We run the parcel sorting centres of a national postal operator, where staff move heavy carriers by hand truck.
We want driverless low-lift forklifts to take over this work, and will buy them by public tender.

1. Quantity: 200 a year. Tyres and rolling bearings must be catalogue items that we can tender again.
2. Load: one carrier of 500 kg, 700 mm deep and 800 mm wide, loaded evenly. Under it is a tunnel 420 mm wide and 150 mm high, open to the floor.
3. Lift: 255 mm of travel, to set carriers on rails 200 mm high and 420 mm apart. From the tunnel's mouth to fully lifted takes 30 s at most.
4. Size: at most 900 mm wide, 1,300 mm long, 2,100 mm high and 400 kg. It must turn a carrier through 90 degrees in an 1,800 mm aisle.
5. Travel: at least 0.9 m/s, and 6 hours on a charge.
6. Charging: our docks give 48 V through two sprung contacts, one above the other, 52 mm apart and centred 420 mm above the floor. They press on the truck's side.
7. Site: dry halls, level concrete, sills and dips of 5 mm. No rails, wires or marks in the floor.
8. Safety: ISO 3691-4. People walk in the aisles, so the full width must be guarded both ways. A sideways push of 300 N at 1.7 m height must not overturn the empty truck.
9. Service: our fitters must reach battery, fuses and electronics from the front within five minutes, with hand tools.
10. Price: at most EUR 25,000 each.
11. The maker should be an ordinary builder of industrial trucks, with sheet metal, welding, machining, painting and assembly in house, and suppliers for castings, forgings, extrusions, plastics, rubber, gears, springs, wiring and electronics.

The designer's answer:

**What the tunnel leaves room for**

The carrier stands over a tunnel 420 mm wide and 150 mm high, and its 500 kg weighs 4,905 N. A counterbalanced truck would hold that load some 0.45 m beyond its front wheels. With its own centre 0.5 m behind them it would need 450 kg just to balance, over the 400 kg limit. So wheels must stand under the load.

A pallet truck swings its rollers down on arms. To rise 255 mm, a 300 mm arm turns 58 degrees, and its roller wanders 140 mm along the floor under load. I choose fixed rollers on two low legs, with a deck that rises above them. The stack settles the height: a 110 mm roller, a 9 mm gap and a 6 mm deck make 125 mm. One deck, 360 mm wide, closes over two ribs and covers both legs. Separate tines would have to resist twist one by one.

The deck's two S355 ribs are 15 mm thick and 64 mm deep at the heel. With the load at mid-deck, 4,905 N x 0.365 m over the ribs alone gives 87 MPa. Each leg is 20 x 81 mm; 2.6 kN from its roller, 545 mm behind the bulkhead, gives 65 MPa.

**Turning about the load, with grip on one wheel**

Two fixed driven wheels would steer without a steering gear, but would pivot the truck about its front. The load rollers would then have to swivel, and there is no room for that under the deck. One steered drive wheel that turns to 100 degrees each way lets the truck pivot between its load rollers.

The rollers stand 630 mm behind the drive wheel, and 73 mm beyond the centre of a 700 mm carrier, so the load adds grip. I estimate 1.4 kN on the drive wheel empty and 1.9 kN laden, and some 250 N less when the castors trail badly.

Two castors steady the front. Sprung singly, one would give way as soon as the truck leaned. On one welded swing frame they rise together, and four springs, each pressed 45 mm at about 6.5 N/mm, give some 1,170 N. At 270 mm from the centre that resists about 315 N m before the truck leans. The drive, steered across at its rated torque, leans it with 600 N x 0.39 m = 234 N m.

**The steered drive**

Gathering speed at 0.3 m/s2 with 835 kg, plus rolling drag, takes about 380 N, or 34 N m at the 180 mm wheel. A 750 W servo through 25:1 gives 54 N m, and 1.13 m/s at 3,000 rpm; I limit it to 1.0. Its 3.2 N m brake holds 80 N m at the wheel.

Turning the wheel at standstill takes about 0.8 x 2,000 N x 15 mm = 24 N m. A 200 W servo through 60:1 and gears of 24 and 84 teeth gives 110 N m and 85 degrees a second.

The slewing bearing could sit on the welded shelf, but welding warps its seat. It sits instead on a machined drive plate, hung from the shelf by three screws. Shims there make up for tyre wear.

**A lift that lowers only by weight**

Load and 48 kg carriage need 5.4 kN. Hydraulics would add a pump, hoses and oil for one short stroke. A plain screw of 10 mm lead, at 35 % efficiency, would take 25 N m. A 32 x 10 ball screw takes 9.5 N m, and a braked 750 W servo through 10:1 gives over 20, limited to suit a coupling rated at 17. The servo is the traction motor's type, so one spare serves both. At 50 mm/s the stroke takes 5 s.

The screw hangs from bearings at its top, so the load only pulls it. The carriage rests on two soft pads on the nut's plate, and four rollers in standard mast profiles guide it; the load puts 4,905 x 0.422 / 0.25 / 2 = 4.1 kN on each. If the deck lands on something, the nut runs on and a slack switch stops it.

**Seeing both ways**

With no marks in the floor, a lidar finds the way from a post, its window about 1.8 m up. A safety scanner looks out of a slot in front. Behind, a scanner on each side looks along a plane 140 mm up: over the lowered deck, and under the ribs once the deck has risen 100 mm, or under a carrier's feet from 170 mm. Between those heights, and inside a carrier, the truck creeps at 0.05 m/s behind two safety edges and a sensor in the deck's tip, and one more safety edge on each shoulder. Otherwise it travels at 0.3 m/s deck first. Laden, it moves deck first only when fully raised, with only the rails masked.

**Plates and skins for 200 a year**

Castings would need patterns and much machining. The frame and carriage are laser-cut plate, tapped flat, folded where useful and welded in jigs; bores that must line up are finished after welding. Dry halls let powder coating do. The hub is turned, the steering gears are hobbed and hardened, and the screw's bearing block is milled.

Injection moulds for covers 750 mm wide would weigh on the price at this volume. The covers are thermoformed ABS, which asks for draft, round corners and routed openings.

Motors, gearboxes, bearings, castors, load rollers, tyre, mast profiles and safety devices are bought.

**Power and moving leads**

A 48 V, 44 Ah battery, switched off at 10 %, gives 1,900 Wh, or 317 W over six hours. Two copper strips on the side meet the dock; the plus strip stays dead until the truck stands in it. The deck's leads run in an energy chain of 45 mm radius beside the mast. The traction motor's cables hang in a loop over the steering axis.

**Building it and getting back in**

The welded frame first takes the load rollers and the swing frame. Screw, nut and carriage follow, then the lift motor. The drive comes up from below. The electronics arrive tested on one plate; then come battery, skirt, side panels, post and covers. For service, two screws free the front cover, which magnets hold meanwhile.

**Check against the needs**

1. Catalogue items: met for castors, load and guide rollers, and the 6205 and 7205 bearings; the drive tyre and the slewing bearing are to be confirmed with suppliers.
2. Load: at 87 and 65 MPa, ribs and legs stay under their steel's yield of at least 345 MPa. Fatigue of the welds, above all at the ribs' heel, must be worked out and then tested, and the guide rollers' rating checked against 4.1 kN. Tunnel: met, at 360 x 125 mm.
3. Travel: met, 255 mm; the carrier's feet reach 230 mm. Pick-up: 15 s of creep and 5 s of lift, to be tested.
4. Size: met, 800 x 1,167 x 1,889 mm against 900 x 1,300 x 2,100. Mass: planned at 300 kg, but I estimate 335 kg, to be weighed. Aisle: met; the front corner sweeps 911 mm and the carrier 487 mm, 1,398 mm together, of 1,800.
5. Speed: met body first, at 1.0 m/s against 0.9; missed deck first, at 0.3 m/s. Will the buyer accept that for backing up to carriers and rails only? Six hours: to be tested.
6. Dock: height and spacing met, with strips at 394 and 446 mm; charging missed at a true 48 V, as 15 LiFePO4 cells need about 15 x 3.5 = 52.5 V. They lie 13 mm inside the bumper's line, which the contacts must reach past; the buyer must be asked for their stroke. A step-up charger must sit between strips and battery; its current, cooling and place must be worked out.
7. Floor: to be tested. With the drive wheel in a 5 mm dip the castors must rise 5.6 mm and can rise 8, so it keeps its grip. With it on a 5 mm sill they must drop 5.6 mm. Their droop stops, 71 mm from the swing frame's pivot, leave a gap of 4 mm, so the wheels, trailing rearward 124 mm from the pivot, can drop 124 x 4 / 71 = 7 mm. A gap of 3 mm would give only 5.2, and they would lift off by 0.4 mm. No floor marks are needed.
8. ISO 3691-4: to be tested. Full width: guarded by the scanners in normal travel. While the truck creeps deck first with its rear fields partly masked, the deck's tip alone would guard 2 x 152 = 304 mm of the 800. The shoulders' edges add the width from 176 to 398 mm on each side, and stand 15 mm proud of the scanners' cradles. Only the deck's round corners stay bare, 180 - 152 = 28 mm each, and can strike a leg that stands beside the tip's edges. There the full width is missed, so these edges must run on round both corners. Push: the truck rocks onto a castor buffer, then about 335 x 9.81 x 0.17 = 560 N m hold it against 510. That margin is thin, and the castor briefly carries more than its 160 kg; to be tested. Castors set further apart and rated for that load must widen the margin, with low ballast if they cannot.
9. Five minutes: to be tested. The front cover opens battery and fuses, but the top screws of computer, safety controller and converters lie behind the top cover's edge. These units must hang on hooks, so that only their lower screws come out.
10. Price: not costed; the parts list and the hours must be priced against EUR 25,000. Laser-cut plate, thermoformed covers, one driven wheel and a shared motor type serve it.
11. Maker: met; plate work, welding, machining, painting and assembly stay in house, and covers, gears, springs, wiring and electronics come from the kinds of supplier named.

A 1,200 mm carrier puts its centre far behind the rollers and leaves almost no grip to brake with; a sensor in the deck's tip, looking up and out beyond it, must bar the lift under it. Its place must be worked out, and so must the way of its lead: the energy chain is 16 mm wide inside, and a fifth lead would need 5 x 3.3 = 16.5 mm.

Weak spots I accept: closed-bottom pallets cannot be entered. Full braking torque is released only when the lift has weighed 250 kg or more. Not accepted yet: steering peaks put 57 N m on a gearbox rated at 44, so its short-term rating must be confirmed, or the peak cut from 200 to 44 x 3.5 = 154 N m at the steering axis.

Open points, not yet in the model that follows:
- Holding up its release: castors, edges round the deck's corners, upward sensor, step-up charger, steering gearbox rating, guide roller rating, weld fatigue, catalogue sources for drive tyre and slewing bearing, price, the buyer's answers on deck-first speed and contact stroke.
- Not holding it up: hooks.

design.py (build123d, millimetres) builds the pieces and their assembly, and ends with product, the parts list, where each made piece names the folder of its shop programs. Its other words: bodies: what moves as one, the first standing still; joins: how the copies of a body hold; joints: a tree, each at 0 in the pose drawn; stops: copies that meet at the end of a range; couples: gears, screws, belts and cables; rolls: how it runs on the floor; springs: their two ends; cables: drawn only; order: each copy with the way it comes from, and how far; show: about six seconds of the product at work; along: threaded on before the wire is fixed; carries: the load of its use; yearly: how many are made in a year; spec: the ratings, loads, sizes and flows of such a product; drives: what moves each axis; tools: tool points with their payload. Part 1 of 5:

FILE: design.py
"""Driverless low-lift forklift, 500 kg: one lifting deck, one steered drive wheel, two sprung castors, two load rollers."""
import functools
import math

from build123d import *

# The skirt's front lies on y = 0 and the deck points to +y. Plates are drawn flat, in the two coordinates of the plane that they stand in.

# ---- Frame, welded
FLOOR_GAP = 31
BULK_Y, BULK_T, BULK_HALF, BULK_TOP = 263, 12, 363, 1000
BULK_BACK = BULK_Y + BULK_T
NECK_HALF, NECK_Z0, NECK_Z1, FOOT_HALF = 268, 175, 235, 350  # the bulkhead's waist in the scanner slot
LEG_X, LEG_T, LEG_TOP, LEG_FRONT, LEG_END = 152, 20, 112, 120, 875
LEG_NECK = 232  # a leg crosses the scanner slot only behind the scanner's field
SHELF_Z, SHELF_T, SHELF_HALF, SHELF_BORE = 264, 15, 366, 212
RING_NOTCH_HALF, RING_NOTCH_Z = 85, 288  # the slewing bearing reaches through the bulkhead here
SHELF_TOP = SHELF_Z + SHELF_T
SILL_Z, SILL_T = 247, 6
BASE_Z, BASE_T, BASE_LID_T, BASE_LID_R, SEAM = 153, 10, 2, 15, 1
BASE_TOP = BASE_Z + BASE_T
TRAY_HALF, TRAY_Z, TRAY_T, TRAY_END = 75, 121, 4, 76
SHIELD_T, SHIELD_ANGLE, SHIELD_TOP = 4, 40, 212  # walls along the edges of the scanner's field, 259 degrees, keep hands off the drive
GEAR_GUARD_T, GEAR_GUARD_GAP, GEAR_GUARD_Y, GEAR_GUARD_Z, GEAR_GUARD_HOLE = 2, 9, 48, 214, (296, 245)  # above the scan plane
SPLASH_T, SPLASH_HALF, SPLASH_Y, SPLASH_Z0, SPLASH_Z1 = 1.5, 90, 301.5, 40, 322  # shuts the drive off from the load side
SPLASH_HOLES = [(x, z) for x in (-120, 120) for z in (285, 310)]
GUARD_W, GUARD_Y0, GUARD_Y1, GUARD_T = 50, 253, 300, 4
CHANNEL_X, CHANNEL_W, CHANNEL_H, CHANNEL_FLANGE, CHANNEL_WEB, CHANNEL_TOP = 150, 86.5, 36, 12, 7, 742  # the standard mast profile for 62 rollers
EYE_W, EYE_T, EYE_LAP, EYE_RISE, EYE_D = 56, 10, 40, 32, 24  # lifting eyes, over the centre of mass
FOOT_Z, FOOT_T, FOOT_Y0, FOOT_Y1 = 29, 20, 305, 381
TIE_Y, TIE_W, TIE_T = 690, 110, 12
PED_HALF, PED_Y0, PED_Y1, PED_Z0, PED_Z1, PED_T, PED_SEAM_Z = 62, 55, 287, 870, 1124, 4, 1002
FLANGE_HALF, FLANGE_Y0, FLANGE_Y1, FLANGE_T = 85, 142, 292, 8
BASE_WAY, BASE_WAY_D = (-198, 238), 30  # cable way through base deck and shelf, outside the leg
LIFT_WAY, LIFT_WAY_D = (0, 935), 52  # cable way to the lift motor
LEAD_WAY_D, GLAND_D = 18, 12  # ways of the sensors' leads through bulkhead and nut bridge
MOTOR_CABLE_D, ENCODER_CABLE_D, BASE_LEADS_D, REAR_LEAD_D, DECK_LEADS_D = 13, 5, 12, 4, 6
CLIP_OFFSET = {MOTOR_CABLE_D: 14, ENCODER_CABLE_D: 11.5, BASE_LEADS_D: 13.5, REAR_LEAD_D: 11, DECK_LEADS_D: 11.5}  # from a P-clip's cable to its screw, DIN 3016
CLIP_X, CLIP_Y, LEG_CLIP_Y, BASE_CLIP, BRIDGE_CLIP = -110, {MOTOR_CABLE_D: 40, ENCODER_CABLE_D: 68}, 180, (130, 16), (38, 378)
CLIP_BAND = 2.3  # band and liner

# ---- Skirt and bumper
SKIRT_HALF, SKIRT_R, SKIRT_T, SKIRT_TOP, SKIRT_END = 375, 50, 3, BASE_TOP - SEAM, 222
STRAP_T, STRAP_Y, STRAP_TOP = 2, 127, 98
NOTCH_HALF = 73
WINDOW_X0, WINDOW_X1, WINDOW_Z0, WINDOW_Z1 = -102, 50, 62, 96
SKIRT_SCREW_Z, SKIRT_SCREW_PITCH, FRONT_POST_X, SIDE_POST_Y = 71, 60, 211, 175
SKIRT_POST_W, SKIRT_POST_T, SKIRT_POST_Z = 90, 8, 55
LOW_BRACKET_HOLES = [(x, 106) for x in (-56, -35, 0, 21)]
BUMPER_D, BUMPER_Z0, BUMPER_Z1, BUMPER_END, RAIL_T, RAIL_H = 25, 29, 61, 251, 8, 22
BUMPER_MID = (BUMPER_Z0 + BUMPER_Z1) / 2
BUMPER_SCREW_X, BUMPER_SCREW_Y = (-280, -110, 110, 280), 190
SCANNER_Y, SCANNER_W, SCANNER_H = 42, 80, 90
SCANNER_HOLES = [(x, SCANNER_Y + y) for x in (-28, 28) for y in (-28, 0)]
SCANNER_SOCKETS, SCANNER_PLUG_L = [(y, 143) for y in (34, 58)], 44  # M12 on its left side, for Ethernet and for supply with the safety outputs
LOW_CAMERA_Y, LOW_CAMERA_Z, LOW_CAMERA_PITCH = 37, 78, 45

# ---- Rear scanners
# One stands on each side of the mast. Their plane lies over the legs and the lowered deck, and under a deck that is raised by 100 or more.
REAR_X, REAR_Y, REAR_PLANE, REAR_W, REAR_BASE_H, REAR_BEAM_H, REAR_H, REAR_LEAD_H = 265, 312, 140, 50, 34, 46, 60, 24
REAR_Z, REAR_HOLES = REAR_PLANE - REAR_BEAM_H, [(x, 0) for x in (-18, 18)]
CRADLE_W, CRADLE_T, CRADLE_GAP, CRADLE_HOLES = 96, 4, 2, [(x, 125) for x in (-37, 37)]
# Below each cradle a plate carries the shoulder's safety edge, which meets a leg before the cradle does
SHOULDER_X, SHOULDER_Y, SHOULDER_Z, SHOULDER_H = 390, REAR_Y + REAR_W / 2, 50, 28
SHOULDER_SPAN, SHOULDER_SCREW_X, SHOULDER_WAY_X = (176, 398), (205, 275, 345), 325

# ---- Castors and load rollers
# Both castors ride on one swing frame, so that they rise together at a sill and resist a lean with their whole preload, about 1160 N.
# That holds the empty truck upright against 330 N m, or 390 on the tyres' edges. Steered across, the drive leans it with 240 N m at its rated torque, and its tyre slides at 330.
CASTOR_X, CASTOR_Y, CASTOR_POSE = 270, 82, (90, -90)
CASTOR_D, CASTOR_W, CASTOR_H, CASTOR_TRAIL, CASTOR_PLATE_T = 75, 30, 100, 30, 3
CASTOR_HOLES = [(CASTOR_X + x, CASTOR_Y + y) for x in (-30.75, 30.75) for y in (-25.75, 25.75)]
CARRIER_T, ARM_X, ARM_T, ARM_FRONT, ARM_END, ARM_Z = 12, 175, 20, 44, 259, 55
SWING_TUBE, SWING_TUBE_W, SWING_TUBE_H, SWING_TUBE_T = (65, 80), 30, 40, 3
PIVOT, PIVOT_D, PIVOT_L, PIVOT_THREAD, BUSH_D, BUSH_L, BUSH_FLANGE = (236, 78), 20, 30, 16, 24, 20, 2
SWING_UP, SWING_DOWN, DROOP_STOP, CASTOR_BUFFER_D, CASTOR_BUFFER_H = 3.7, 3.18, (165, 43), 40, 30  # 10 up and 8.5 down at the castors
CUPS, CUP_D, CUP_H = [(246, 39), (246, 145)], 42, 16
CUP_SEAT, CUP_PLAY, CUP_BORE, CUP_ROOF = 34, 0.4, 28, 4
SPRING_D, SPRING_WIRE, SPRING_COILS, SPRING_FREE = 25, 3, 12, 108
CARRIER_TOP = CASTOR_H + CARRIER_T
SPRING_L = BASE_TOP + CUP_H - CUP_ROOF - CARRIER_TOP
AXLE_Y, AXLE_D, ROLLER_D, ROLLER_W, ROLLER_X = 820, 25, 110, 70, 94
AXLE_PIN_D, AXLE_PIN_L, AXLE_PLAY, SPACER_D, SPACER_WALL, END_PLAY = 8, 50, 0.04, 32, 3, 1
AXLE_PIN_X = LEG_X + LEG_T / 2  # one pin locks the axle in the right leg; its other end floats, whatever the legs' spacing

# ---- Steered drive
STEER_Y, STEER_RANGE = 190, 100
WHEEL_D, WHEEL_W, BAND_D, HUB_D, HUB_DISH, HUB_WEB, HUB_PILOT, HUB_PCD, TYRE_PRESS = 180, 60, 158, 150, 130, (4, 16), 40, 64, 0.09
# The drive plate hangs on three screws, so that the welded shelf cannot warp it. Each further shim makes up for 1 mm of tyre wear, to 5 mm.
DRIVE_T, DRIVE_BORE, DRIVE_RIM, DRIVE_EAR, SHIM_T = 15, 160, 214, 68, 1
DRIVE_Z, DRIVE_MOUNTS = SHELF_Z - SHIM_T - DRIVE_T, [(0, -124), (-111, 53), (111, 53)]
SLEW_BORE, SLEW_RACE, SLEW_D, SLEW_H, SLEW_DROP, SLEW_SINK, SLEW_INNER_PCD, SLEW_OUTER_PCD, SLEW_PILOT = 110, 155, 205, 24, 10, 9, 128, 187, 4
SLEW_Z, SLEW_SEAT_D = DRIVE_Z + DRIVE_T - SLEW_PILOT, SLEW_D + 0.1
MODULE, GEAR_TEETH, PINION_TEETH, BACKLASH = 2.5, 84, 24, 0.15
GEAR_W, GEAR_BOSS, GEAR_BOSS_D = 20, 3, 150
GEAR_Z = SLEW_Z - SLEW_DROP - GEAR_BOSS - GEAR_W
PINION_X = -MODULE * (GEAR_TEETH + PINION_TEETH) / 2
PINION_Z, PINION_W, PINION_L, PINION_HUB, PINION_WASHER = GEAR_Z - 5, 25, 29, 30, 4
NECK_TOP, LAY_X, HELICAL_RATIO, BEVEL_RATIO, STEER_RATIO = 274, 52, 4, 6.25, 60
FINGER_Z, FINGER_T, FINGER_R, SLEEVE_D, STOP_L = 286, 8, 100, 13.5, 24  # the finger meets a sleeve at 103 degrees
# Servo frames: flange, length, flange thickness, pilot, bolt circle, screw, shaft, shaft length, key
SERVO_750, SERVO_200 = (80, 180, 10, 70, 90, 6, 19, 35, 6), (60, 110, 8, 50, 70, 5, 14, 30, 5)
STEER_GEARBOX_L, LIFT_GEARBOX_L, PLUG_X, PLUG_H, SHAFT_PLAY, KEY_PLAY = 72, 90, 14, 14, 0.03, 0.06

# ---- Carriage and deck
DECK_TOP, DECK_T, DECK_HALF, DECK_END, DECK_R, LIFT_HEIGHT = 125, 6, 180, 1127, 50, 380
STROKE, DECK_Z = LIFT_HEIGHT - DECK_TOP, DECK_TOP - DECK_T
EDGE_T, EDGE_TIP_Z, EDGE_HEEL_Z, NOSE_LEG = 5, 97, 86, 80
NOSE_MID = (EDGE_TIP_Z + DECK_Z) / 2
NOSE_EDGE_D, NOSE_EDGE_H, NOSE_EDGE_X0, NOSE_EDGE_X1, NOSE_RAIL_T, NOSE_RAIL_H = 15, 20, 20, 152, 6, 12  # a safety edge on each side of the tip sensor
NOSE_SCREW_X, NOSE_WAY_X, NOSE_WAY_D, NOSE_SLEEVE = (66, 116), 36, 8, 3
BACK_Y, BACK_T, BACK_TOP = 387, 10, 460
RIB_X, RIB_T, RIB_FRONT, RIB_Z, RIB_TOP = 133, 15, 285, 55, BACK_TOP
GUIDE_Y, GUIDE_Z, GUIDE_D, GUIDE_PIN, GUIDE_STUB = BULK_BACK + CHANNEL_W / 2, (180, 430), 62, 30, 7  # the standard weld-on combined bearing 62
LID_HALF, LID_Y = 45, 1030
LID_HOLES = [(x, y) for x in (-30, 30) for y in (1048, 1097)]
TIP_SENSOR_W, TIP_SENSOR_L, TIP_SENSOR_H, TIP_SINK, TIP_WINDOW = 30, 22, 12, 1, 34  # its whole face looks out through a notch in the nose
TIP_Y = DECK_END - TIP_SINK - TIP_SENSOR_L / 2
TIP_HOLES = [(x, TIP_Y) for x in (-10, 10)]
SEAT_SENSOR, DECK_WAY = (-110, 215), (118, 366)
CONDUIT_Y, CONDUIT_L, CONDUIT_W, CONDUIT_T = 600, 390, 15, 1.5
# The carriage's leads run in an energy chain. It stands as an upturned U in the slot between mast guard and right rib, one leg on the bulkhead and one on the back plate
CHAIN_X, CHAIN_W, CHAIN_H, CHAIN_INSIDE, CHAIN_PITCH, CHAIN_STAND, CHAIN_FIXED_Z, CHAIN_MOVING_Z = 111, 23, 15, (16, 10), 20, 11, 395, 255
CHAIN_R = (BACK_Y - BULK_BACK) / 2 - CHAIN_STAND
CHAIN_LINKS = math.ceil((math.pi * CHAIN_R + max(CHAIN_FIXED_Z - CHAIN_MOVING_Z, CHAIN_MOVING_Z + STROKE - CHAIN_FIXED_Z)) / CHAIN_PITCH) + 1
CHAIN_END_L, CHAIN_END_T, CHAIN_END_HOLES, CHAIN_WAY = 42, CHAIN_STAND - CHAIN_H / 2, (12, 26), (CHAIN_X, 336)

# ---- Lift drive
# The screw hangs free from its bearings, and the carriage only rests on two soft pads on the nut's plate: the rollers alone guide it, and it sinks by its weight.
# If it meets something on the way down, the nut runs on without it, and the slack switch stops the lift.
SCREW_Y, SCREW_D, SCREW_LEAD, SCREW_Z, SCREW_L, JOURNAL_D, JOURNAL_L, DRIVE_END_D, DRIVE_END_L, LIFT_RATIO = 340, 32, 10, 52, 435, 25, 46, 19, 30, 10
NUT_D, NUT_L, NUT_FLANGE_T, NUT_PCD = 50, 90, 12, 65  # DIN 69051 nut
BUFFER_D, BUFFER_H, BUFFER_X, LIFT_PAD_H = 50, 50, 66, 20
NUT_Z, NUT_PLATE_T, BRIDGE_T, BRIDGE_FRONT, BRIDGE_NOTCH = FOOT_Z + FOOT_T + BUFFER_H, 20, 20, 305, 58
BRIDGE_Z = NUT_Z + NUT_PLATE_T + LIFT_PAD_H
NUT_PIN_X, NUT_PIN_D, NUT_PIN_L, NUT_PIN_WAY, LIFT_OFF = 113, 12, 80, 16, 20
SLACK_SWITCH, SLACK_GAP = (-106, 368), 4
SPIRAL_D, SPIRAL_BORE, SPIRAL_H, SPIRAL_RECESS, SPIRAL_SEAT = 56, 40, 30, 57, 4  # the screw's telescopic cover
SPIRAL_Z = FOOT_Z + FOOT_T - SPIRAL_SEAT
BEARING_D, BEARING_W = 52, 15  # 6205 and 7205
SEAT_Z = SCREW_Z + SCREW_L
BLOCK_HALF, BLOCK_END, BLOCK_Z, BLOCK_H, BLOCK_THROAT = 90, 380, BRIDGE_Z + BRIDGE_T + BUFFER_H + STROKE, 55, 44
BLOCK_HOLES, LEDGE_HALF, LEDGE_H, LEDGE_T = [(x, BLOCK_Z + 36) for x in (-72, -24, 24, 72)], 80, 20, 12
LANTERN_W, LANTERN_D, LANTERN_H, LANTERN_BORE, LANTERN_SPIGOT, GEARBOX_PILOT = 120, 80, 80, 46, 2, 60
LANTERN_Z, SPIGOT_D, PILOT_DEEP = BLOCK_Z + BLOCK_H, BEARING_D - 0.06, 4
BLOCK_THREAD, LANTERN_THREAD = 22, 14
SET_SCREW_WAY, SET_SCREW_Z = 10, 64  # a key reaches the coupling's upper hub here
LANTERN_HOLES = [(x, y) for x in (-49, 49) for y in (-24, 24)]
LIMITS = [(-RIB_X - RIB_T / 2, RIB_TOP + 7), (-RIB_X - RIB_T / 2, RIB_TOP + STROKE - 7)]
MAST_HALF, MAST_END, MAST_Z0, MAST_Z1, MAST_T, MAST_FLANGE = 96, 384, BACK_TOP - 20, 972, 1.5, 28  # the back plate always overlaps it
MAST_HOLES = [(s * 113, z) for s in (-1, 1) for z in (580, 900)]

# ---- Covers
BODY_HALF, BODY_FRONT, BODY_BOW, BODY_CORNER = 373, -24, 2200, 58
FRONT_T, FRONT_Z0, FRONT_Z1, FRONT_END, FRONT_DRAFT = 3, 218, 810, 86, 3
RECESS_Y, RECESS_Z, RECESS_HALF, RECESS_R, RECESS_WALL, RECESS_TAPER, RECESS_BLEND = -1, 448, 243, 55, 24, 1.5, 40
LOCK_HOLES, LOCK_HOLE = [(x, 761) for x in (-106, 106)], 7
LAMP_X, LAMP_END, LAMP_H, LAMP_R, LAMP_Z, LAMP_PITCH, LOW_LAMP_Z = 361, 80, 21, 5, 735, 33, 311
LAMP_ROWS = [LAMP_Z + k * LAMP_PITCH for k in (-1, 0, 1)] + [LOW_LAMP_Z]
LENS_T, LENS_ANGLE, LENS_RIM = 2, 45, 9
TOP_T, TOP_Z0, TOP_Z1, TOP_SLOPE, TOP_DRAFT, TOP_EDGE_R, TOP_SIDE_Z = 3, 811, 1006, 20, 1.5, 8, 905
CREASE_Z, CREASE_KNEE, RIM_Z, RIM_HALF, RIM_FRONT, RIM_CORNER, TOP_KNEE_R = 890, 186, 932, 328, 50, 55, 100
DISH_INSET, DISH_DEEP = 24, 8
PAD_X, PAD_Y, PAD_W, PAD_D, PAD_R, PAD_Z, PAD_DRAFT = 222, 217, 156, 78, 32, 1028, 14
BROW_HALF, BROW_H, BROW_RUN, PED_GAP, SLOT_R = 266, 10, 30, 2, 6
ANTENNAS, ANTENNA_HOLE = [(x, 227) for x in (-255, 255)], 12.5
DISH_BUTTON_X, DISH_BUTTON_RUN, FRONT_BUTTON_X, STOP_BUTTON_Y, STOP_SEAL, BUTTON_HOLE = (-189, -116, 116, 189), 152, (-172, 128, 176), 229, 1, 22.5
SIDE_X, SIDE_T, SIDE_Y0, SIDE_FLANGE = 372, 2, 88, 29
SIDE_HOLE_X, SIDE_HOLE_Z = 353, (320, 590, 870)
SIDE_LIP, LUG_T, LUG_HOLE = 26, 6, (356, 299)
GRIP_Y, GRIP_Z, GRIP_W, GRIP_H = 122, 840, 46, 20
BLOCK_L, BLOCK_W, BLOCK_T, BLOCK_EYE, BLOCK_PILOT, TOP_BLOCK_X, SIDE_BLOCK_Z, FOOT_BLOCK_X = 42, 25, 20, 30, 4.1, 132, 925, 70  # glued fixing blocks
HANGER_T, HANGER_HOLES = 5, [(x, 890) for x in (-35, 35)]
MAGNET_D, MAGNET_H = 20, 6  # the front cover stands on two magnets on the shelf, and two more hold it to its hanger while its screws are out
CHARGE_Y, CHARGE_Z, CHARGE_T, STRIP_T, STRIP_Z, STRIP_HOLE_Y = 178, 420, 10, 5, 26, 40
CONTACT_D, CONTACT_L, TERMINAL_T, CONTACT_WASHER = 12, 16, 1, 1.2  # strip, sleeve and terminal are clamped metal to metal under a spring washer
INLET, INLET_THREAD, INLET_FLAT, INLET_PLAY, INLET_L = (150, 760), 32, 15, 0.4, 30  # socket for a hand charger, clocked by a flat

# ---- Post and head
POST_W, POST_D, POST_T, POST_Y, POST_TOP, POST_WAY_D = 80, 60, 4, 238, 1729, 12
POST_Z = PED_Z1 + 2 * FLANGE_T
POST_BOLTS = [(x, y) for x in (-72, 72) for y in (194, 274)]
VENT_Z, VENT_PITCH, VENT_ROWS, VENT_Y, VENT_L, VENT_W, VENT_LEAN = 1224, 110, 4, (-6, 14), 42, 7, 8
HEAD_Y, HEAD_D, HEAD_T, HEAD_SKEW, LEVEL_R, LEVEL_GAP = 232, 184, 5, -30, 78, 3
SEAT_D, SEAT_T, PILLAR_R, PILLAR_D, PILLAR_THREAD = 208, 4, 95, 10, 11
LIDAR_Z = POST_TOP + HEAD_T + LEVEL_GAP + SEAT_T
LIDAR_HOLES = [(x, y) for x in (-30, 30) for y in (-30, 30)]
ROOF_W, ROOF_D, ROOF_T, ROOF_TOP, ROOF_CARRIER_T = 216, 200, 2, 1884, 5
PILLAR_L = ROOF_TOP - ROOF_T - ROOF_CARRIER_T - LIDAR_Z
ROOF_HOLES = [(x, y) for x in (-55, 55) for y in (-54, 54)]
HOOD_T, HOOD_TOP, HOOD_Z0, HOOD_FRONT = 3, 1689, 1577, 70
HOOD_HOLES = [(221, z) for z in (1603, 1652)]
HOOD_WINDOW, HOOD_SLOT, HOOD_SLOT_L = [(112, 1624), (165, 1624), (190, 1644), (190, 1662), (150, 1662), (112, 1640)], (182, 1607), 40
VISOR_HOLES, VISOR_BAR_W, VISOR_BAR_T = [(x, 120) for x in (-30, 30)], 16, 6
CAMERA_Y, CAMERA_Z, CAMERA_TILT, CAMERA_PIVOT, CAMERA_LOCK, CAMERA_WAY_Z = 30, 1655, 50, (60, 12), (36, 24), 1650
WEDGE_Z, WEDGE_W, WEDGE_FOOT_W, WEDGE_H, WEDGE_D, WEDGE_HOLE_X, RECORDER_W, RECORDER_D = 1481, 50, 64, 41, 30, 18, 20, 12
SCREEN_Y, SCREEN_Z, SCREEN_LEAN, SCREEN_W, SCREEN_H, SCREEN_BEZEL, SCREEN_D = 44, 1068, 32, 268, 206, 8, 38
VESA_HOLES = [(x, SCREEN_H / 2 + y) for x in (-37.5, 37.5) for y in (-37.5, 37.5)]  # VESA 75
SCREEN_BRACKET_T, SCREEN_BRACKET_HALF, SCREEN_WAY, SCREEN_FIXINGS = 4, PED_HALF - PED_T - 0.3, 42, [(32, -58), (62, -58)]

# ---- Electrics
PANEL_T, PANEL_GAP = 6, 10
PANEL_Y = BULK_Y - PANEL_GAP - PANEL_T
PANEL_HOLES = [(-330, 325), (-190, 325), (-330, 560), (-330, 850), (-145, 780), (70, 630), (70, 850), (325, 850), (325, 715)]
# Units on the electrical plate: width, height, depth, plugs on the front, places
UNITS = {"Servo drive": (44, 150, 110, [(0, 62.5 - 25 * k) for k in range(6)], [(-320, 440), (-265, 440), (-210, 440)]),
         "Computer": (150, 110, 60, [(x, y) for y in (28, -28) for x in (-54, -18, 18, 54)], [(-245, 780)]),
         "Radio router": (120, 70, 35, [(x, y) for y in (15, -15) for x in (-36, 0, 36)], [(-245, 645)]),
         "Safety controller": (160, 100, 90, [(26 * k - 65, y) for y in (36, 12, -12, -36) for k in range(6)], [(-53, 797)]),
         "Converter 24 V": (90, 70, 45, [(-28, -15), (0, -15), (28, -15), (0, 18)], [(140, 800)]),
         "Converter 12 V": (90, 60, 40, [(-28, -12), (0, -12), (28, -12)], [(255, 800)]),
         "Contactor": (56, 56, 70, [(-16, 12), (16, 12), (0, -16)], [(80, 680), (140, 680), (200, 680)]),
         "Precharge relay": (48, 44, 40, [(-12, -10), (12, -10), (0, 12)], [(60, 785)]),
         "Fuse box": (80, 84, 40, [(-26, 0), (0, 0), (26, 0), (-13, -28), (13, -28), (-26, 28), (0, 28), (26, 28)], [(275, 682)])}
UNIT_TAB, UNIT_PLUG = 14, 10
BOARD_X, BOARD_Z, BOARD_W, BOARD_H, BOARD_T, BOARD_R, BOARD_STAND = -35, 678, 160, 100, 1.6, 2, 12
BOARD_HOLES = [(x, y) for x in (-75, 0, 75) for y in (-45, 45)]
BOARD_PLUGS = [(x, y) for y in (39, -39) for x in (-57, -38, -19, 19, 38, 57)]
BATTERY_X, BATTERY_W, BATTERY_D, BATTERY_H, BATTERY_TAB, BATTERY_HOLE_X = 232, 220, 208, 300, 28, 70
BATTERY_POLES = [(-70, -150), (-20, -150), (30, -150), (70, -150), (-45, -100)]
FAN, FAN_W, FAN_T, FAN_PITCH = (-200, 922), 80, 25, 71.5
SOUNDER, SOUNDER_D, ISOLATOR, ISOLATOR_W = (190, 925), 56, (285, 900), 48
PENDANT, PENDANT_THREAD = (-285, 890), 16  # socket for the service pendant, reached from the rear

LEAD_IN, PIN_PRESS = 0.5, 0.03
EDGE_BREAK = 0.3  # cut edges that a hand meets are chamfered by this on large pieces, and small pieces are tumbled; left undrawn
CLEAR = {3: 3.4, 4: 4.5, 5: 5.5, 6: 6.6, 8: 9, 10: 11, 12: 13.5}
BOTTOM, TOP = (Align.CENTER, Align.CENTER, Align.MIN), (Align.CENTER, Align.CENTER, Align.MAX)
SIDES, ORIGIN = (-1, 1), [(0, 0)]


def sin(angle):
    return math.sin(math.radians(angle))


def cos(angle):
    return math.cos(math.radians(angle))


def tan(angle):
    return math.tan(math.radians(angle))


def ring(diameter, count, start=0, centre=(0, 0)):
    """Points on a bolt circle."""
    return [(centre[0] + diameter / 2 * cos(start + 360 * k / count), centre[1] + diameter / 2 * sin(start + 360 * k / count)) for k in range(count)]


def facing(way, level, points, frame=Location()):
    """Places on the plane x, y or z = level, with z along the way; the points give the two other coordinates."""
    k, turn = {"+x": (0, (0, 90, 0)), "-x": (0, (0, -90, 0)), "+y": (1, (-90, 0, 0)), "-y": (1, (90, 0, 0)), "+z": (2, (0, 0, 0)), "-z": (2, (180, 0, 0))}[way]
    return [frame * Location((*p[:k], level, *p[k:]), turn) for p in points]


def outward(level, points, frame=Location()):
    """The same places on both sides, x = -level and x = level, looking outward."""
    return facing("-x", -level, points, frame) + facing("+x", level, points, frame)


def across(y):
    """Where a plate stands whose drawing has x and z, with its rear face at y."""
    return Location(Plane.XZ.offset(-y))


def along(x):
    """Where a plate stands whose drawing has y and z, with its left face at x."""
    return Location(Plane.YZ.offset(x))


def outline(*corners):
    """A sketch through corners (x, y), or (x, y, radius) where they are rounded."""
    with BuildSketch() as sketch:
        Polygon(*[c[:2] for c in corners], align=None)
        for c in corners:
            if len(c) > 2:
                fillet(sketch.vertices().sort_by_distance((c[0], c[1], 0))[0], c[2])
    return sketch.sketch


def mirrored(*corners):
    """The corners of a right half, followed by those of the left."""
    return [*corners, *[(-c[0], *c[1:]) for c in reversed(corners)]]


def folded(t, radius, *points):
    """The section of a sheet t thick that lies to the left of the line through points, with that inner radius at each bend."""
    ways = [(Vector(*b) - Vector(*a)).normalized() for a, b in zip(points, points[1:])]
    right, left = [], []
    for p, a, b in zip(points, [ways[0], *ways], [*ways, ways[-1]]):
        q, turn = Vector(*p) + Vector(-a.Y - b.Y, a.X + b.X) * (t / (1 + a.dot(b))), a.cross(b).Z
        radii = [(), ()] if abs(turn) < 1e-6 else [(radius + t,), (radius,)] if turn > 0 else [(radius,), (radius + t,)]
        right.append((*p, *radii[0]))
        left.append((q.X, q.Y, *radii[1]))
    return outline(*right, *reversed(left))


def stepped(rows, grow=0):
    """The half section of a shaft along z, from its steps (diameter, from, to); grown all round, the room that it turns in."""
    with BuildSketch() as sketch:
        for d, z0, z1 in rows:
            with Locations((0, z0 - grow)):
                Rectangle(d / 2 + grow, z1 - z0 + 2 * grow, align=Align.MIN)
    return Plane.XZ * sketch.sketch


def pierce(points, d):
    """Round holes in the sketch that is open."""
    with Locations(*points):
        Circle(d / 2, mode=Mode.SUBTRACT)


def drill(places, d, depth):
    """Holes of that depth in the part that is open."""
    with Locations(*places):
        Cylinder(d / 2, depth, align=TOP, mode=Mode.SUBTRACT)


def blind(places, d, depth):
    """Holes that end in the drill's point."""
    drill(places, d, depth)
    with Locations(*[at * Pos(0, 0, -depth) for at in places]):
        Cone(0, d / 2, 0.3 * d, align=TOP, mode=Mode.SUBTRACT)


def tap(places, d, depth):
    """Blind threads, each with its longer core hole."""
    drill(places, d, depth)
    blind(places, TAP_DRILL[d], depth + d * 0.6)


def countersink(places, d):
    """Seats for ISO 10642 heads."""
    with Locations(*places):
        Cone(CLEAR[d] / 2, 1.12 * d, 1.12 * d - CLEAR[d] / 2, align=TOP, mode=Mode.SUBTRACT)


def lead_in(at, d):
    """The chamfer at the mouth of a seat."""
    with Locations(at):
        Cone(d / 2, d / 2 + LEAD_IN, LEAD_IN, align=TOP, mode=Mode.SUBTRACT)


def spur(teeth):
    """The outline of an involute gear, with a tooth on +x."""
    pitch = MODULE * teeth / 2
    base, tip, root = pitch * cos(20), pitch + MODULE, pitch - 1.25 * MODULE
    involute = lambda r: math.degrees(math.sqrt((r / base) ** 2 - 1) - math.acos(base / r))
    half = lambda r: math.degrees((math.pi * MODULE - 2 * BACKLASH) / 4 / pitch) + involute(pitch) - involute(max(r, base))
    low, edges = max(base, root), []
    for k in range(teeth):
        at = lambda r, a: (r * cos(360 * k / teeth + a), r * sin(360 * k / teeth + a))
        for s in SIDES:
            edges.append(Edge.make_three_point_arc(*[at(r, s * half(r)) for r in (low, (2 * low + tip) / 3, tip)]))
            if root < base:
                edges.append(Edge.make_line(at(root, s * half(root)), at(base, s * half(base))))
        edges.append(Edge.make_three_point_arc(at(tip, -half(tip)), at(tip, 0), at(tip, half(tip))))
        edges.append(Edge.make_three_point_arc(at(root, half(root)), at(root, 180 / teeth), at(root, 360 / teeth - half(root))))
    return Face(Wire(edges))


TAP_DRILL = {3: 2.5, 4: 3.3, 5: 4.2, 6: 5, 8: 6.8, 10: 8.5, 12: 10.2, 16: 14}

# ---- Frames of the sub-assemblies, and hole patterns that follow from the sizes
STEER = Pos(0, STEER_Y, 0)
WHEEL = STEER * Location((0, 0, WHEEL_D / 2), (0, 90, 0))
STEER_UNIT = Location((PINION_X, STEER_Y, SLEW_Z), (0, 0, 180))
LIFT = Pos(0, SCREW_Y, 0)
LIFT_UNIT = LIFT * Pos(0, 0, LANTERN_Z + LANTERN_H)
HEAD = Pos(0, HEAD_Y, 0)
SCREEN = Location((0, SCREEN_Y, SCREEN_Z), (90 - SCREEN_LEAN, 0, 0))
CAMERA = Location((0, CAMERA_Y, CAMERA_Z), (CAMERA_TILT - 90, 0, 0))
BATTERY = Pos(BATTERY_X, BULK_Y, SHELF_TOP)
BOARD = across(PANEL_Y + PANEL_T - BOARD_STAND) * Pos(BOARD_X, BOARD_Z)
CASTOR_SEATS = [Pos(s * CASTOR_X, CASTOR_Y, CASTOR_H) for s in SIDES]
SWIVELS = [Location((s * CASTOR_X, CASTOR_Y, CASTOR_H), (0, 0, pose)) for s, pose in zip(SIDES, CASTOR_POSE)]
SPRING_SEATS = [Pos(s * x, y, CARRIER_TOP) for s in SIDES for x, y in CUPS]
SHIELD_LINES = [Location((0, SCANNER_Y), 90 - s * (90 - SHIELD_ANGLE)) for s in SIDES]  # x runs out along an edge of the scanner's field
ROLLERS = facing("+x", -ROLLER_X, [(AXLE_Y, ROLLER_D / 2)]) + facing("+x", ROLLER_X, [(AXLE_Y, ROLLER_D / 2)])
GUIDES = outward(RIB_X + RIB_T, [(GUIDE_Y, z) for z in GUIDE_Z])
SLEW_INNER, SLEW_OUTER = ring(SLEW_INNER_PCD, 8, -112.5), ring(SLEW_OUTER_PCD, 8, 22.5)
STOPS = [SLEW_OUTER[3], SLEW_OUTER[0]]
NUT_HOLES = [(NUT_PCD / 2 * cos(a), NUT_PCD / 2 * sin(a)) for a in (0, 45, 135, 180, 225, 315)]
BUFFER_HOLES, NUT_PINS = [(s * BUFFER_X, 0) for s in SIDES], [(s * NUT_PIN_X, 0) for s in SIDES]
BRIDGE_SWITCH, BRIDGE_GLAND = [(x, y - SCREW_Y) for x, y in (SLACK_SWITCH, DECK_WAY)]
LEVEL_HOLES, PILLARS = ring(2 * LEVEL_R, 4, HEAD_SKEW), ring(2 * PILLAR_R, 2, HEAD_SKEW)
SKIRT_FRONT_HOLES = [(s * FRONT_POST_X + k * SKIRT_SCREW_PITCH / 2, SKIRT_SCREW_Z) for s in SIDES for k in SIDES]
SKIRT_SIDE_HOLES = [(SIDE_POST_Y + k * SKIRT_SCREW_PITCH / 2, SKIRT_SCREW_Z) for k in SIDES]
BUMPER_PLACES = facing("+y", SKIRT_T, [(x, BUMPER_MID) for x in BUMPER_SCREW_X]) + outward(SKIRT_T - SKIRT_HALF, [(BUMPER_SCREW_Y, BUMPER_MID)])
LOW_CAMERA_HOLES = [(s * LOW_CAMERA_PITCH / 2, LOW_CAMERA_Z) for s in SIDES]
SIDE_HOLES = [(s * SIDE_HOLE_X, z) for s in SIDES for z in SIDE_HOLE_Z]
CHARGE_HOLES = [(CHARGE_Y + s * STRIP_HOLE_Y, CHARGE_Z) for s in SIDES]
STRIP_HOLES = [(CHARGE_Y + s * STRIP_HOLE_Y, CHARGE_Z + k * STRIP_Z) for k in SIDES for s in SIDES]
CONTACT_HOLES = [(CHARGE_Y, CHARGE_Z + k * STRIP_Z) for k in SIDES]
GEAR_GUARD_HOLES = [(s * GEAR_GUARD_HOLE[0], GEAR_GUARD_HOLE[1]) for s in SIDES]
LUG_HOLES = [(s * LUG_HOLE[0], LUG_HOLE[1]) for s in SIDES]
CLIP_HOLES, LEG_CLIP_HOLE = [(CLIP_X, y - CLIP_OFFSET[d]) for d, y in CLIP_Y.items()], (LEG_CLIP_Y, SCANNER_SOCKETS[0][1] - CLIP_OFFSET[BASE_LEADS_D])
BASE_CLIP_HOLE, BRIDGE_CLIP_HOLES = (BASE_CLIP[0], BASE_CLIP[1] + CLIP_OFFSET[REAR_LEAD_D]), [(s * BRIDGE_CLIP[0], BRIDGE_CLIP[1] - CLIP_OFFSET[DECK_LEADS_D] - SCREW_Y) for s in SIDES]
REAR_WAYS, CRADLE_FIXINGS = [(s * REAR_X, REAR_Z + REAR_LEAD_H) for s in SIDES], [(s * REAR_X + x, z) for s in SIDES for x, z in CRADLE_HOLES]
CHAIN_FIXED_HOLES, CHAIN_MOVING_HOLES = [[(CHAIN_X, z - back) for back in CHAIN_END_HOLES] for z in (CHAIN_FIXED_Z, CHAIN_MOVING_Z)]
BATTERY_FEET = [(BATTERY_X + s * BATTERY_HOLE_X, BULK_Y - BATTERY_D - BATTERY_TAB / 2) for s in SIDES]
BATTERY_EARS = [(BATTERY_X + s * BATTERY_HOLE_X, SHELF_TOP + BATTERY_H + BATTERY_TAB / 2) for s in SIDES]
FAN_HOLES = ring(FAN_PITCH * math.sqrt(2), 4, 45, FAN)
SOUNDER_HOLES, ISOLATOR_HOLES = ring(SOUNDER_D + 14, 2, 0, SOUNDER), ring(ISOLATOR_W + 16, 2, 0, ISOLATOR)
UNIT_HOLES = [(x, z + s * (h + UNIT_TAB) / 2) for _, h, _, _, places in UNITS.values() for x, z in places for s in SIDES]
STANDOFFS = [(BOARD_X + x, BOARD_Z + y) for x, y in BOARD_HOLES]
WEDGE_HOLES = [(s * WEDGE_HOLE_X, WEDGE_Z + WEDGE_H / 2 - 6) for s in SIDES]
VENTS = [(POST_Y + y, VENT_Z + k * VENT_PITCH) for k in range(VENT_ROWS) for y in VENT_Y]
POST_FRONT = POST_Y - POST_D / 2


def seen_from_side(frame, points):
    """The y and z in the product of points given by their y and z in a tilted frame."""
    return [tuple((frame * Pos(0, *p)).position)[1:] for p in points]


def servo_holes(servo, centre=(0, 0)):
    return ring(servo[4], 4, 45, centre)


def field_y(x, behind=0):
    """Where the edge of the scanner's field, or a line that far behind it, crosses x."""
    return SCANNER_Y + x * tan(SHIELD_ANGLE) + behind / cos(SHIELD_ANGLE)


def field_x(y, behind=0):
    return (y - field_y(0, behind)) / tan(SHIELD_ANGLE)


PED_HOLES, CAMERA_HOLES = seen_from_side(SCREEN, SCREEN_FIXINGS), seen_from_side(CAMERA, [CAMERA_PIVOT, CAMERA_LOCK])
PED_KNEE = seen_from_side(SCREEN, [(10, -SCREEN_D - 2)])[0]
# Fixing blocks: z along the block from its glued face, y along its eye
TOP_BLOCKS = [Location((s * TOP_BLOCK_X, BULK_Y - BLOCK_T / 2, TOP_Z1 - TOP_T), (0, 180, 0)) for s in SIDES]
TOP_BLOCKS += [Location((s * (BODY_HALF - TOP_T - (SIDE_BLOCK_Z - TOP_Z0) * tan(TOP_DRAFT)), BULK_Y - BLOCK_T / 2, SIDE_BLOCK_Z), (0, -s * (90 + TOP_DRAFT), 0)) for s in SIDES]
FOOT_BLOCKS = [Pos(0, BODY_FRONT + BODY_BOW, SHELF_TOP + MAGNET_H + BLOCK_T / 2) * Rot(0, 0, math.degrees(s * FOOT_BLOCK_X / BODY_BOW)) * Location((0, FRONT_T + 0.04 - BODY_BOW, 0), (-90, 0, 0))
               for s in SIDES]
TOP_BLOCK_HOLES = [(p.X, p.Z) for p in ((block * Pos(0, 0, BLOCK_EYE)).position for block in TOP_BLOCKS)]
COVER_FEET = [(p.X, p.Y) for p in ((block * Pos(0, 0, BLOCK_EYE)).position for block in FOOT_BLOCKS)]
HANGER_Y = RECESS_Y + FRONT_T + MAGNET_H


# ======== Frame
def make_bulkhead():
    with BuildPart() as plate:
        with BuildSketch():
            add(outline(*mirrored((RING_NOTCH_HALF, RING_NOTCH_Z, 6), (RING_NOTCH_HALF, SHELF_Z), (LEG_X + LEG_T, SHELF_Z), (LEG_X + LEG_T, FLOOR_GAP), (FOOT_HALF, FLOOR_GAP), (FOOT_HALF, NECK_Z0, 5),
                                  (NECK_HALF, NECK_Z0, 6), (NECK_HALF, NECK_Z0 + 14, 6), (330, NECK_Z1, 10), (BULK_HALF, NECK_Z1, 10), (BULK_HALF, BULK_TOP - 46, 8), (BULK_HALF - 39, BULK_TOP, 8))))
            pierce([LIFT_WAY], LIFT_WAY_D)
            pierce([CHAIN_WAY, *REAR_WAYS, *SHOULDER_WAYS], LEAD_WAY_D)
            pierce([ISOLATOR], 34)
            pierce(BLOCK_HOLES, CLEAR[12])
            pierce([PENDANT], PENDANT_THREAD)
            pierce(LIMITS, 12)
            pierce(BATTERY_EARS, 8)
            pierce(PANEL_HOLES, 6)
            pierce(MAST_HOLES + SPLASH_HOLES + GEAR_GUARD_HOLES + CRADLE_FIXINGS, 5)
            pierce(SIDE_HOLES, CLEAR[5])
            pierce(TOP_BLOCK_HOLES, CLEAR[6])
            pierce(FAN_HOLES + SOUNDER_HOLES + ISOLATOR_HOLES + CHAIN_FIXED_HOLES, 4)
            for centre, lengths in ((FAN, (46, 70, 70, 46)), (SOUNDER, (36, 36))):  # grilles
                for k, length in enumerate(lengths):
                    with Locations((centre[0], centre[1] + 19 * (k - (len(lengths) - 1) / 2))):
                        SlotOverall(length, 10, mode=Mode.SUBTRACT)
        extrude(amount=BULK_T)
    return plate.part


def make_leg():
    with BuildPart() as plate:
        with BuildSketch():
            add(outline((LEG_FRONT, FLOOR_GAP, 10), (LEG_END, FLOOR_GAP, 3), (LEG_END, LEG_TOP, 10), (BULK_BACK, LEG_TOP), (BULK_BACK, SHELF_Z), (LEG_NECK, SHELF_Z), (LEG_NECK, BASE_Z),
                        (LEG_FRONT, BASE_Z)))
            pierce([(AXLE_Y, ROLLER_D / 2)], AXLE_D)
            pierce([PIVOT], PIVOT_THREAD)
            pierce([DROOP_STOP], 10)
            pierce([LEG_CLIP_HOLE], 5)
        extrude(amount=LEG_T)
        drill(facing("-y", FLOOR_GAP, [(AXLE_Y, LEG_T / 2)]), AXLE_PIN_D, LEG_TOP - FLOOR_GAP)  # right through, so that the pin can be driven out
    return plate.part


def make_shelf():
    with BuildPart() as plate:
        with BuildSketch():
            add(outline(*mirrored((280, 0), (335, 16, 30), (SHELF_HALF, 60, 30), (SHELF_HALF, BULK_Y), (RING_NOTCH_HALF, BULK_Y), (RING_NOTCH_HALF, STEER_Y))))
            pierce([(0, STEER_Y)], SHELF_BORE)
            with Locations((PINION_X - DRIVE_EAR / 2, STEER_Y)):  # the steering gearbox stands in here
                RectangleRounded(-PINION_X, DRIVE_EAR, 8, align=(Align.MIN, Align.CENTER), mode=Mode.SUBTRACT)
            pierce([BASE_WAY], BASE_WAY_D)
            pierce([(x, STEER_Y + y) for x, y in DRIVE_MOUNTS], CLEAR[10])
            pierce(BATTERY_FEET, 8)
            pierce(CLIP_HOLES, 5)
        extrude(amount=SHELF_T)
    return plate.part


def make_sill():
    with BuildPart() as plate:
        extrude(outline((SIDE_Y0, SILL_Z), (BULK_Y, SILL_Z, 8), (BULK_Y, SHELF_TOP), (SIDE_Y0, SHELF_TOP)), SILL_T)
    return plate.part


def make_base_deck():
    edge, gap = SKIRT_HALF - SKIRT_T, 1
    with BuildPart() as plate:
        with BuildSketch():
            add(outline((TRAY_HALF, SKIRT_T), (edge, SKIRT_T, SKIRT_R - SKIRT_T + gap), (edge, GUARD_Y0 - 2), (FOOT_HALF, GUARD_Y0 - 2), (FOOT_HALF, BULK_Y), (LEG_X + LEG_T, BULK_Y),
                        (LEG_X + LEG_T, LEG_NECK), (LEG_X, LEG_NECK), (LEG_X, field_y(LEG_X, SHIELD_T)), (TRAY_HALF, field_y(TRAY_HALF, SHIELD_T))))
            pierce(CUPS, CUP_SEAT)
            pierce([(-BASE_WAY[0], BASE_WAY[1])], BASE_WAY_D)
            pierce([BASE_CLIP_HOLE], 5)
        extrude(amount=BASE_T)
    return plate.part


def make_base_lid():
    """Its front corner stands out over the skirt's round one."""
    bead, end = 5, GUARD_Y0 - 2
    with BuildPart() as plate:
        with BuildSketch():
            add(outline((TRAY_HALF, 0), (SKIRT_HALF, 0, BASE_LID_R), (SKIRT_HALF, end, 2), (field_x(end, -bead), end, 2), (TRAY_HALF, field_y(TRAY_HALF, -bead))))
            pierce(CUPS, CUP_D + 2 * SEAM)
        extrude(amount=BASE_LID_T)
    return plate.part


def make_drive_shield():
    """Drawn from the scanner's axis outward; its inner end follows the scanner's body and head."""
    end, deck, body, window = (BULK_Y - SCANNER_Y - SHIELD_T) / sin(SHIELD_ANGLE), (TRAY_HALF - 1) / cos(SHIELD_ANGLE), 55, TRAY_Z + 53
    with BuildPart() as plate:
        extrude(outline((body, TRAY_Z, 3), (deck, TRAY_Z, 3), (deck, BASE_TOP), (end, BASE_TOP), (end, SHIELD_TOP, 3), (43, SHIELD_TOP, 2), (35, window, 2), (body, window)), SHIELD_T)
    return plate.part


def make_gear_guard():
    bends = [(field_x(y, -GEAR_GUARD_GAP), y) for y in (BULK_Y, GEAR_GUARD_Y)]
    ear = (SHIELD_LINES[0].inverse() * STEER_UNIT).position.X
    with BuildPart() as guard:
        extrude(Pos(0, 0, GEAR_GUARD_Z) * folded(GEAR_GUARD_T, GEAR_GUARD_T, *mirrored((GEAR_GUARD_HOLE[0] + 12, BULK_Y), *bends)), SHELF_Z - SEAM - GEAR_GUARD_Z)
        with Locations(SHIELD_LINES[0] * Pos(ear, GEAR_GUARD_GAP, DRIVE_Z - 7)):  # notch for the drive plate's ear
            Box(40, 4 * GEAR_GUARD_T, 2 * DRIVE_T, align=BOTTOM, mode=Mode.SUBTRACT)
        drill(facing("+y", BULK_Y, GEAR_GUARD_HOLES), CLEAR[5], GEAR_GUARD_T)
    return guard.part


def make_splash_guard():
    t, foot = SPLASH_T, CHANNEL_X - 3
    with BuildPart() as guard:
        section = folded(t, t, *mirrored((foot, BULK_BACK + t), (SPLASH_HALF, BULK_BACK + t), (SPLASH_HALF, SPLASH_Y)))
        extrude(Pos(0, 0, SPLASH_Z0) * section, SPLASH_Z1 - SPLASH_Z0)
        drill(facing("+y", BULK_BACK + t, SPLASH_HOLES), CLEAR[5], t)
    return guard.part


def make_panel_lug():
    with BuildPart() as plate:
        with BuildSketch():
            add(outline(*mirrored((10, SHELF_TOP - LUG_HOLE[1]), (10, 12, 5))))
            pierce([(0, 0)], 5)
        extrude(amount=LUG_T)
    return plate.part


def make_skirt_post():
    with BuildPart() as plate:
        with BuildSketch():
            add(outline(*mirrored((SKIRT_POST_W / 2, SKIRT_POST_Z, 8), (SKIRT_POST_W / 2, BASE_Z))))
            pierce([(s * SKIRT_SCREW_PITCH / 2, SKIRT_SCREW_Z) for s in SIDES], 6)
        extrude(amount=SKIRT_POST_T)
    return plate.part


def make_scanner_tray():
    low = TRAY_Z - TRAY_T
    with BuildPart() as tray:
        section = folded(TRAY_T, TRAY_T, (-TRAY_HALF, BASE_TOP), (-TRAY_HALF, low), (TRAY_HALF, low), (TRAY_HALF, BASE_TOP))
        extrude(across(TRAY_END) * section, TRAY_END - SKIRT_T - 1)
        drill(facing("-z", low, SCANNER_HOLES), CLEAR[5], TRAY_T)
        drill(facing("-x", -TRAY_HALF, SCANNER_SOCKETS), 18, TRAY_T)  # the scanner's plugs pass here
    return tray.part

def make_corner_guard():
    half, high = GUARD_W / 2, BASE_TOP
    with BuildPart() as guard:
        section = folded(GUARD_T, GUARD_T, (half, GUARD_Y0), (half, GUARD_Y1), (-half, GUARD_Y1), (-half, GUARD_Y0))
        extrude(Pos(0, 0, FLOOR_GAP) * section, high - 2 * GUARD_T - FLOOR_GAP)
        lid = folded(GUARD_T, GUARD_T, (GUARD_Y1, high - 30), (GUARD_Y1, high), (GUARD_Y0, high))
        extrude(Plane.YZ * lid, half - 2 * GUARD_T, both=True)
    return guard.part


def make_shoulder_plate():
    """It reaches from the leg's side to the corner guard, and carries a safety edge."""
    with BuildPart() as plate:
        extrude(folded(EDGE_T, EDGE_T, (SHOULDER_X, GUARD_Y1), (SHOULDER_X, SHOULDER_Y), (LEG_X + LEG_T, SHOULDER_Y)), SHOULDER_H)
        drill(facing("+y", SHOULDER_Y, [(x, SHOULDER_H / 2) for x in SHOULDER_SCREW_X]), CLEAR[4], EDGE_T)
        drill(facing("+y", SHOULDER_Y, [(SHOULDER_WAY_X, SHOULDER_H / 2)]), NOSE_WAY_D, EDGE_T)
    return plate.part


def make_channel():
    with BuildPart() as channel:
        with BuildSketch():
            Rectangle(CHANNEL_W, CHANNEL_H, align=(Align.CENTER, Align.MIN))
            with Locations((0, CHANNEL_WEB)):
                RectangleRounded(CHANNEL_W - 2 * CHANNEL_FLANGE, 2 * CHANNEL_H, 4, align=(Align.CENTER, Align.MIN), mode=Mode.SUBTRACT)
        extrude(amount=CHANNEL_TOP - LEG_TOP)
    return channel.part


def make_lifting_eye():
    with BuildPart() as plate:
        with BuildSketch():
            add(outline(*mirrored((EYE_W / 2, -EYE_LAP, 5), (EYE_W / 2, EYE_RISE + EYE_W / 2, 25))))
            pierce([(0, EYE_RISE)], EYE_D)
        extrude(amount=EYE_T)
    return plate.part


def make_block_ledge():
    """The bearing block stands on it."""
    with BuildPart() as plate:
        extrude(outline(*mirrored((LEDGE_HALF, BLOCK_Z - LEDGE_H, 5), (LEDGE_HALF, BLOCK_Z))), LEDGE_T)
    return plate.part


def make_foot_plate():
    with BuildPart() as plate:
        with BuildSketch():
            add(outline(*mirrored((LEG_X, FOOT_Y0 - SCREW_Y), (LEG_X, FOOT_Y1 - SCREW_Y))))
            pierce(BUFFER_HOLES, 10)
        extrude(amount=FOOT_T)
        drill([Pos(0, 0, FOOT_T)], SPIRAL_RECESS, SPIRAL_SEAT)  # the screw's cover stands in here
    return plate.part


def make_leg_tie():
    with BuildPart() as plate:
        with BuildSketch():
            Rectangle(2 * LEG_X, TIE_W)
        extrude(amount=TIE_T)
    return plate.part


def make_pedestal_side():
    with BuildPart() as plate:
        with BuildSketch():
            add(outline((PED_Y0, PED_Z0), (BULK_Y, PED_Z0), (BULK_Y, BULK_TOP), (PED_Y1, BULK_TOP), (PED_Y1, PED_Z1), (PED_KNEE[0] + (PED_Z1 - PED_KNEE[1]) * tan(SCREEN_LEAN), PED_Z1),
                        (*PED_KNEE, 3), (PED_Y0, PED_KNEE[1])))
            pierce(PED_HOLES, CLEAR[4])
        extrude(amount=PED_T)
    return plate.part


def make_pedestal_front():
    with BuildPart() as plate:
        with BuildSketch():
            add(outline(*mirrored((PED_HALF - PED_T, PED_Z0), (PED_HALF - PED_T, PED_SEAM_Z))))
            pierce(HANGER_HOLES, 4)
        extrude(amount=PED_T)
    return plate.part


def make_pedestal_brow():
    with BuildPart() as plate:
        extrude(outline(*mirrored((PED_HALF - PED_T, PED_SEAM_Z + SEAM), (PED_HALF - PED_T, PED_KNEE[1]))), PED_T)
    return plate.part


def make_pedestal_back():
    with BuildPart() as plate:
        extrude(outline(*mirrored((PED_HALF - PED_T, BULK_TOP), (PED_HALF - PED_T, PED_Z1))), PED_T)
    return plate.part


def make_pedestal_flange():
    with BuildPart() as plate:
        with BuildSketch():
            add(outline(*mirrored((PED_HALF + 6, FLANGE_Y0, 5), (FLANGE_HALF, POST_BOLTS[0][1] - 16, 10), (FLANGE_HALF, FLANGE_Y1, 8))))
            with Locations((0, POST_Y)):
                RectangleRounded(POST_W - 20, POST_D - 20, 10, mode=Mode.SUBTRACT)
            pierce(POST_BOLTS, 8)
        extrude(amount=FLANGE_T)
    return plate.part


# ======== Skirt, bumper and low sensors
def skirt_line(grow, end):
    return (-SKIRT_HALF - grow, end), (-SKIRT_HALF - grow, -grow), (SKIRT_HALF + grow, -grow), (SKIRT_HALF + grow, end)


def make_skirt():
    with BuildPart() as skirt:
        extrude(Pos(0, 0, FLOOR_GAP) * folded(SKIRT_T, SKIRT_R - SKIRT_T, *skirt_line(0, SKIRT_END)), SKIRT_TOP - FLOOR_GAP)
        with BuildSketch(Plane.XZ):
            add(outline(*mirrored((NOTCH_HALF, TRAY_Z, 3), (NOTCH_HALF, SKIRT_TOP + 5))))
            add(outline((WINDOW_X0, WINDOW_Z0, 4), (WINDOW_X1, WINDOW_Z0, 4), (WINDOW_X1, WINDOW_Z1, 4), (WINDOW_X0, WINDOW_Z1, 4)))
        extrude(amount=-SKIRT_T, mode=Mode.SUBTRACT)
        drill(facing("-y", 0, SKIRT_FRONT_HOLES) + outward(SKIRT_HALF, SKIRT_SIDE_HOLES), CLEAR[6], SKIRT_T)
        drill(facing("-y", 0, LOW_BRACKET_HOLES), CLEAR[3], SKIRT_T)
        drill(BUMPER_PLACES, CLEAR[5], SKIRT_T)
    return skirt.part


def make_skirt_strap():
    low = BUMPER_Z1 + SEAM
    with BuildPart() as plate:
        with BuildSketch():
            add(outline((STRAP_Y, low, 2), (SKIRT_END, low, 2), (SKIRT_END, STRAP_TOP, 2), (STRAP_Y, STRAP_TOP, 2)))
            pierce(SKIRT_SIDE_HOLES, CLEAR[6])
        extrude(amount=STRAP_T)
    return plate.part


def make_bumper_rail():
    with BuildPart() as rail:
        extrude(Pos(0, 0, BUMPER_MID) * folded(RAIL_T, SKIRT_R, *skirt_line(RAIL_T, SKIRT_END)), RAIL_H / 2, both=True)
        drill(BUMPER_PLACES, 5, SKIRT_T + RAIL_T + 1)
    return rail.part
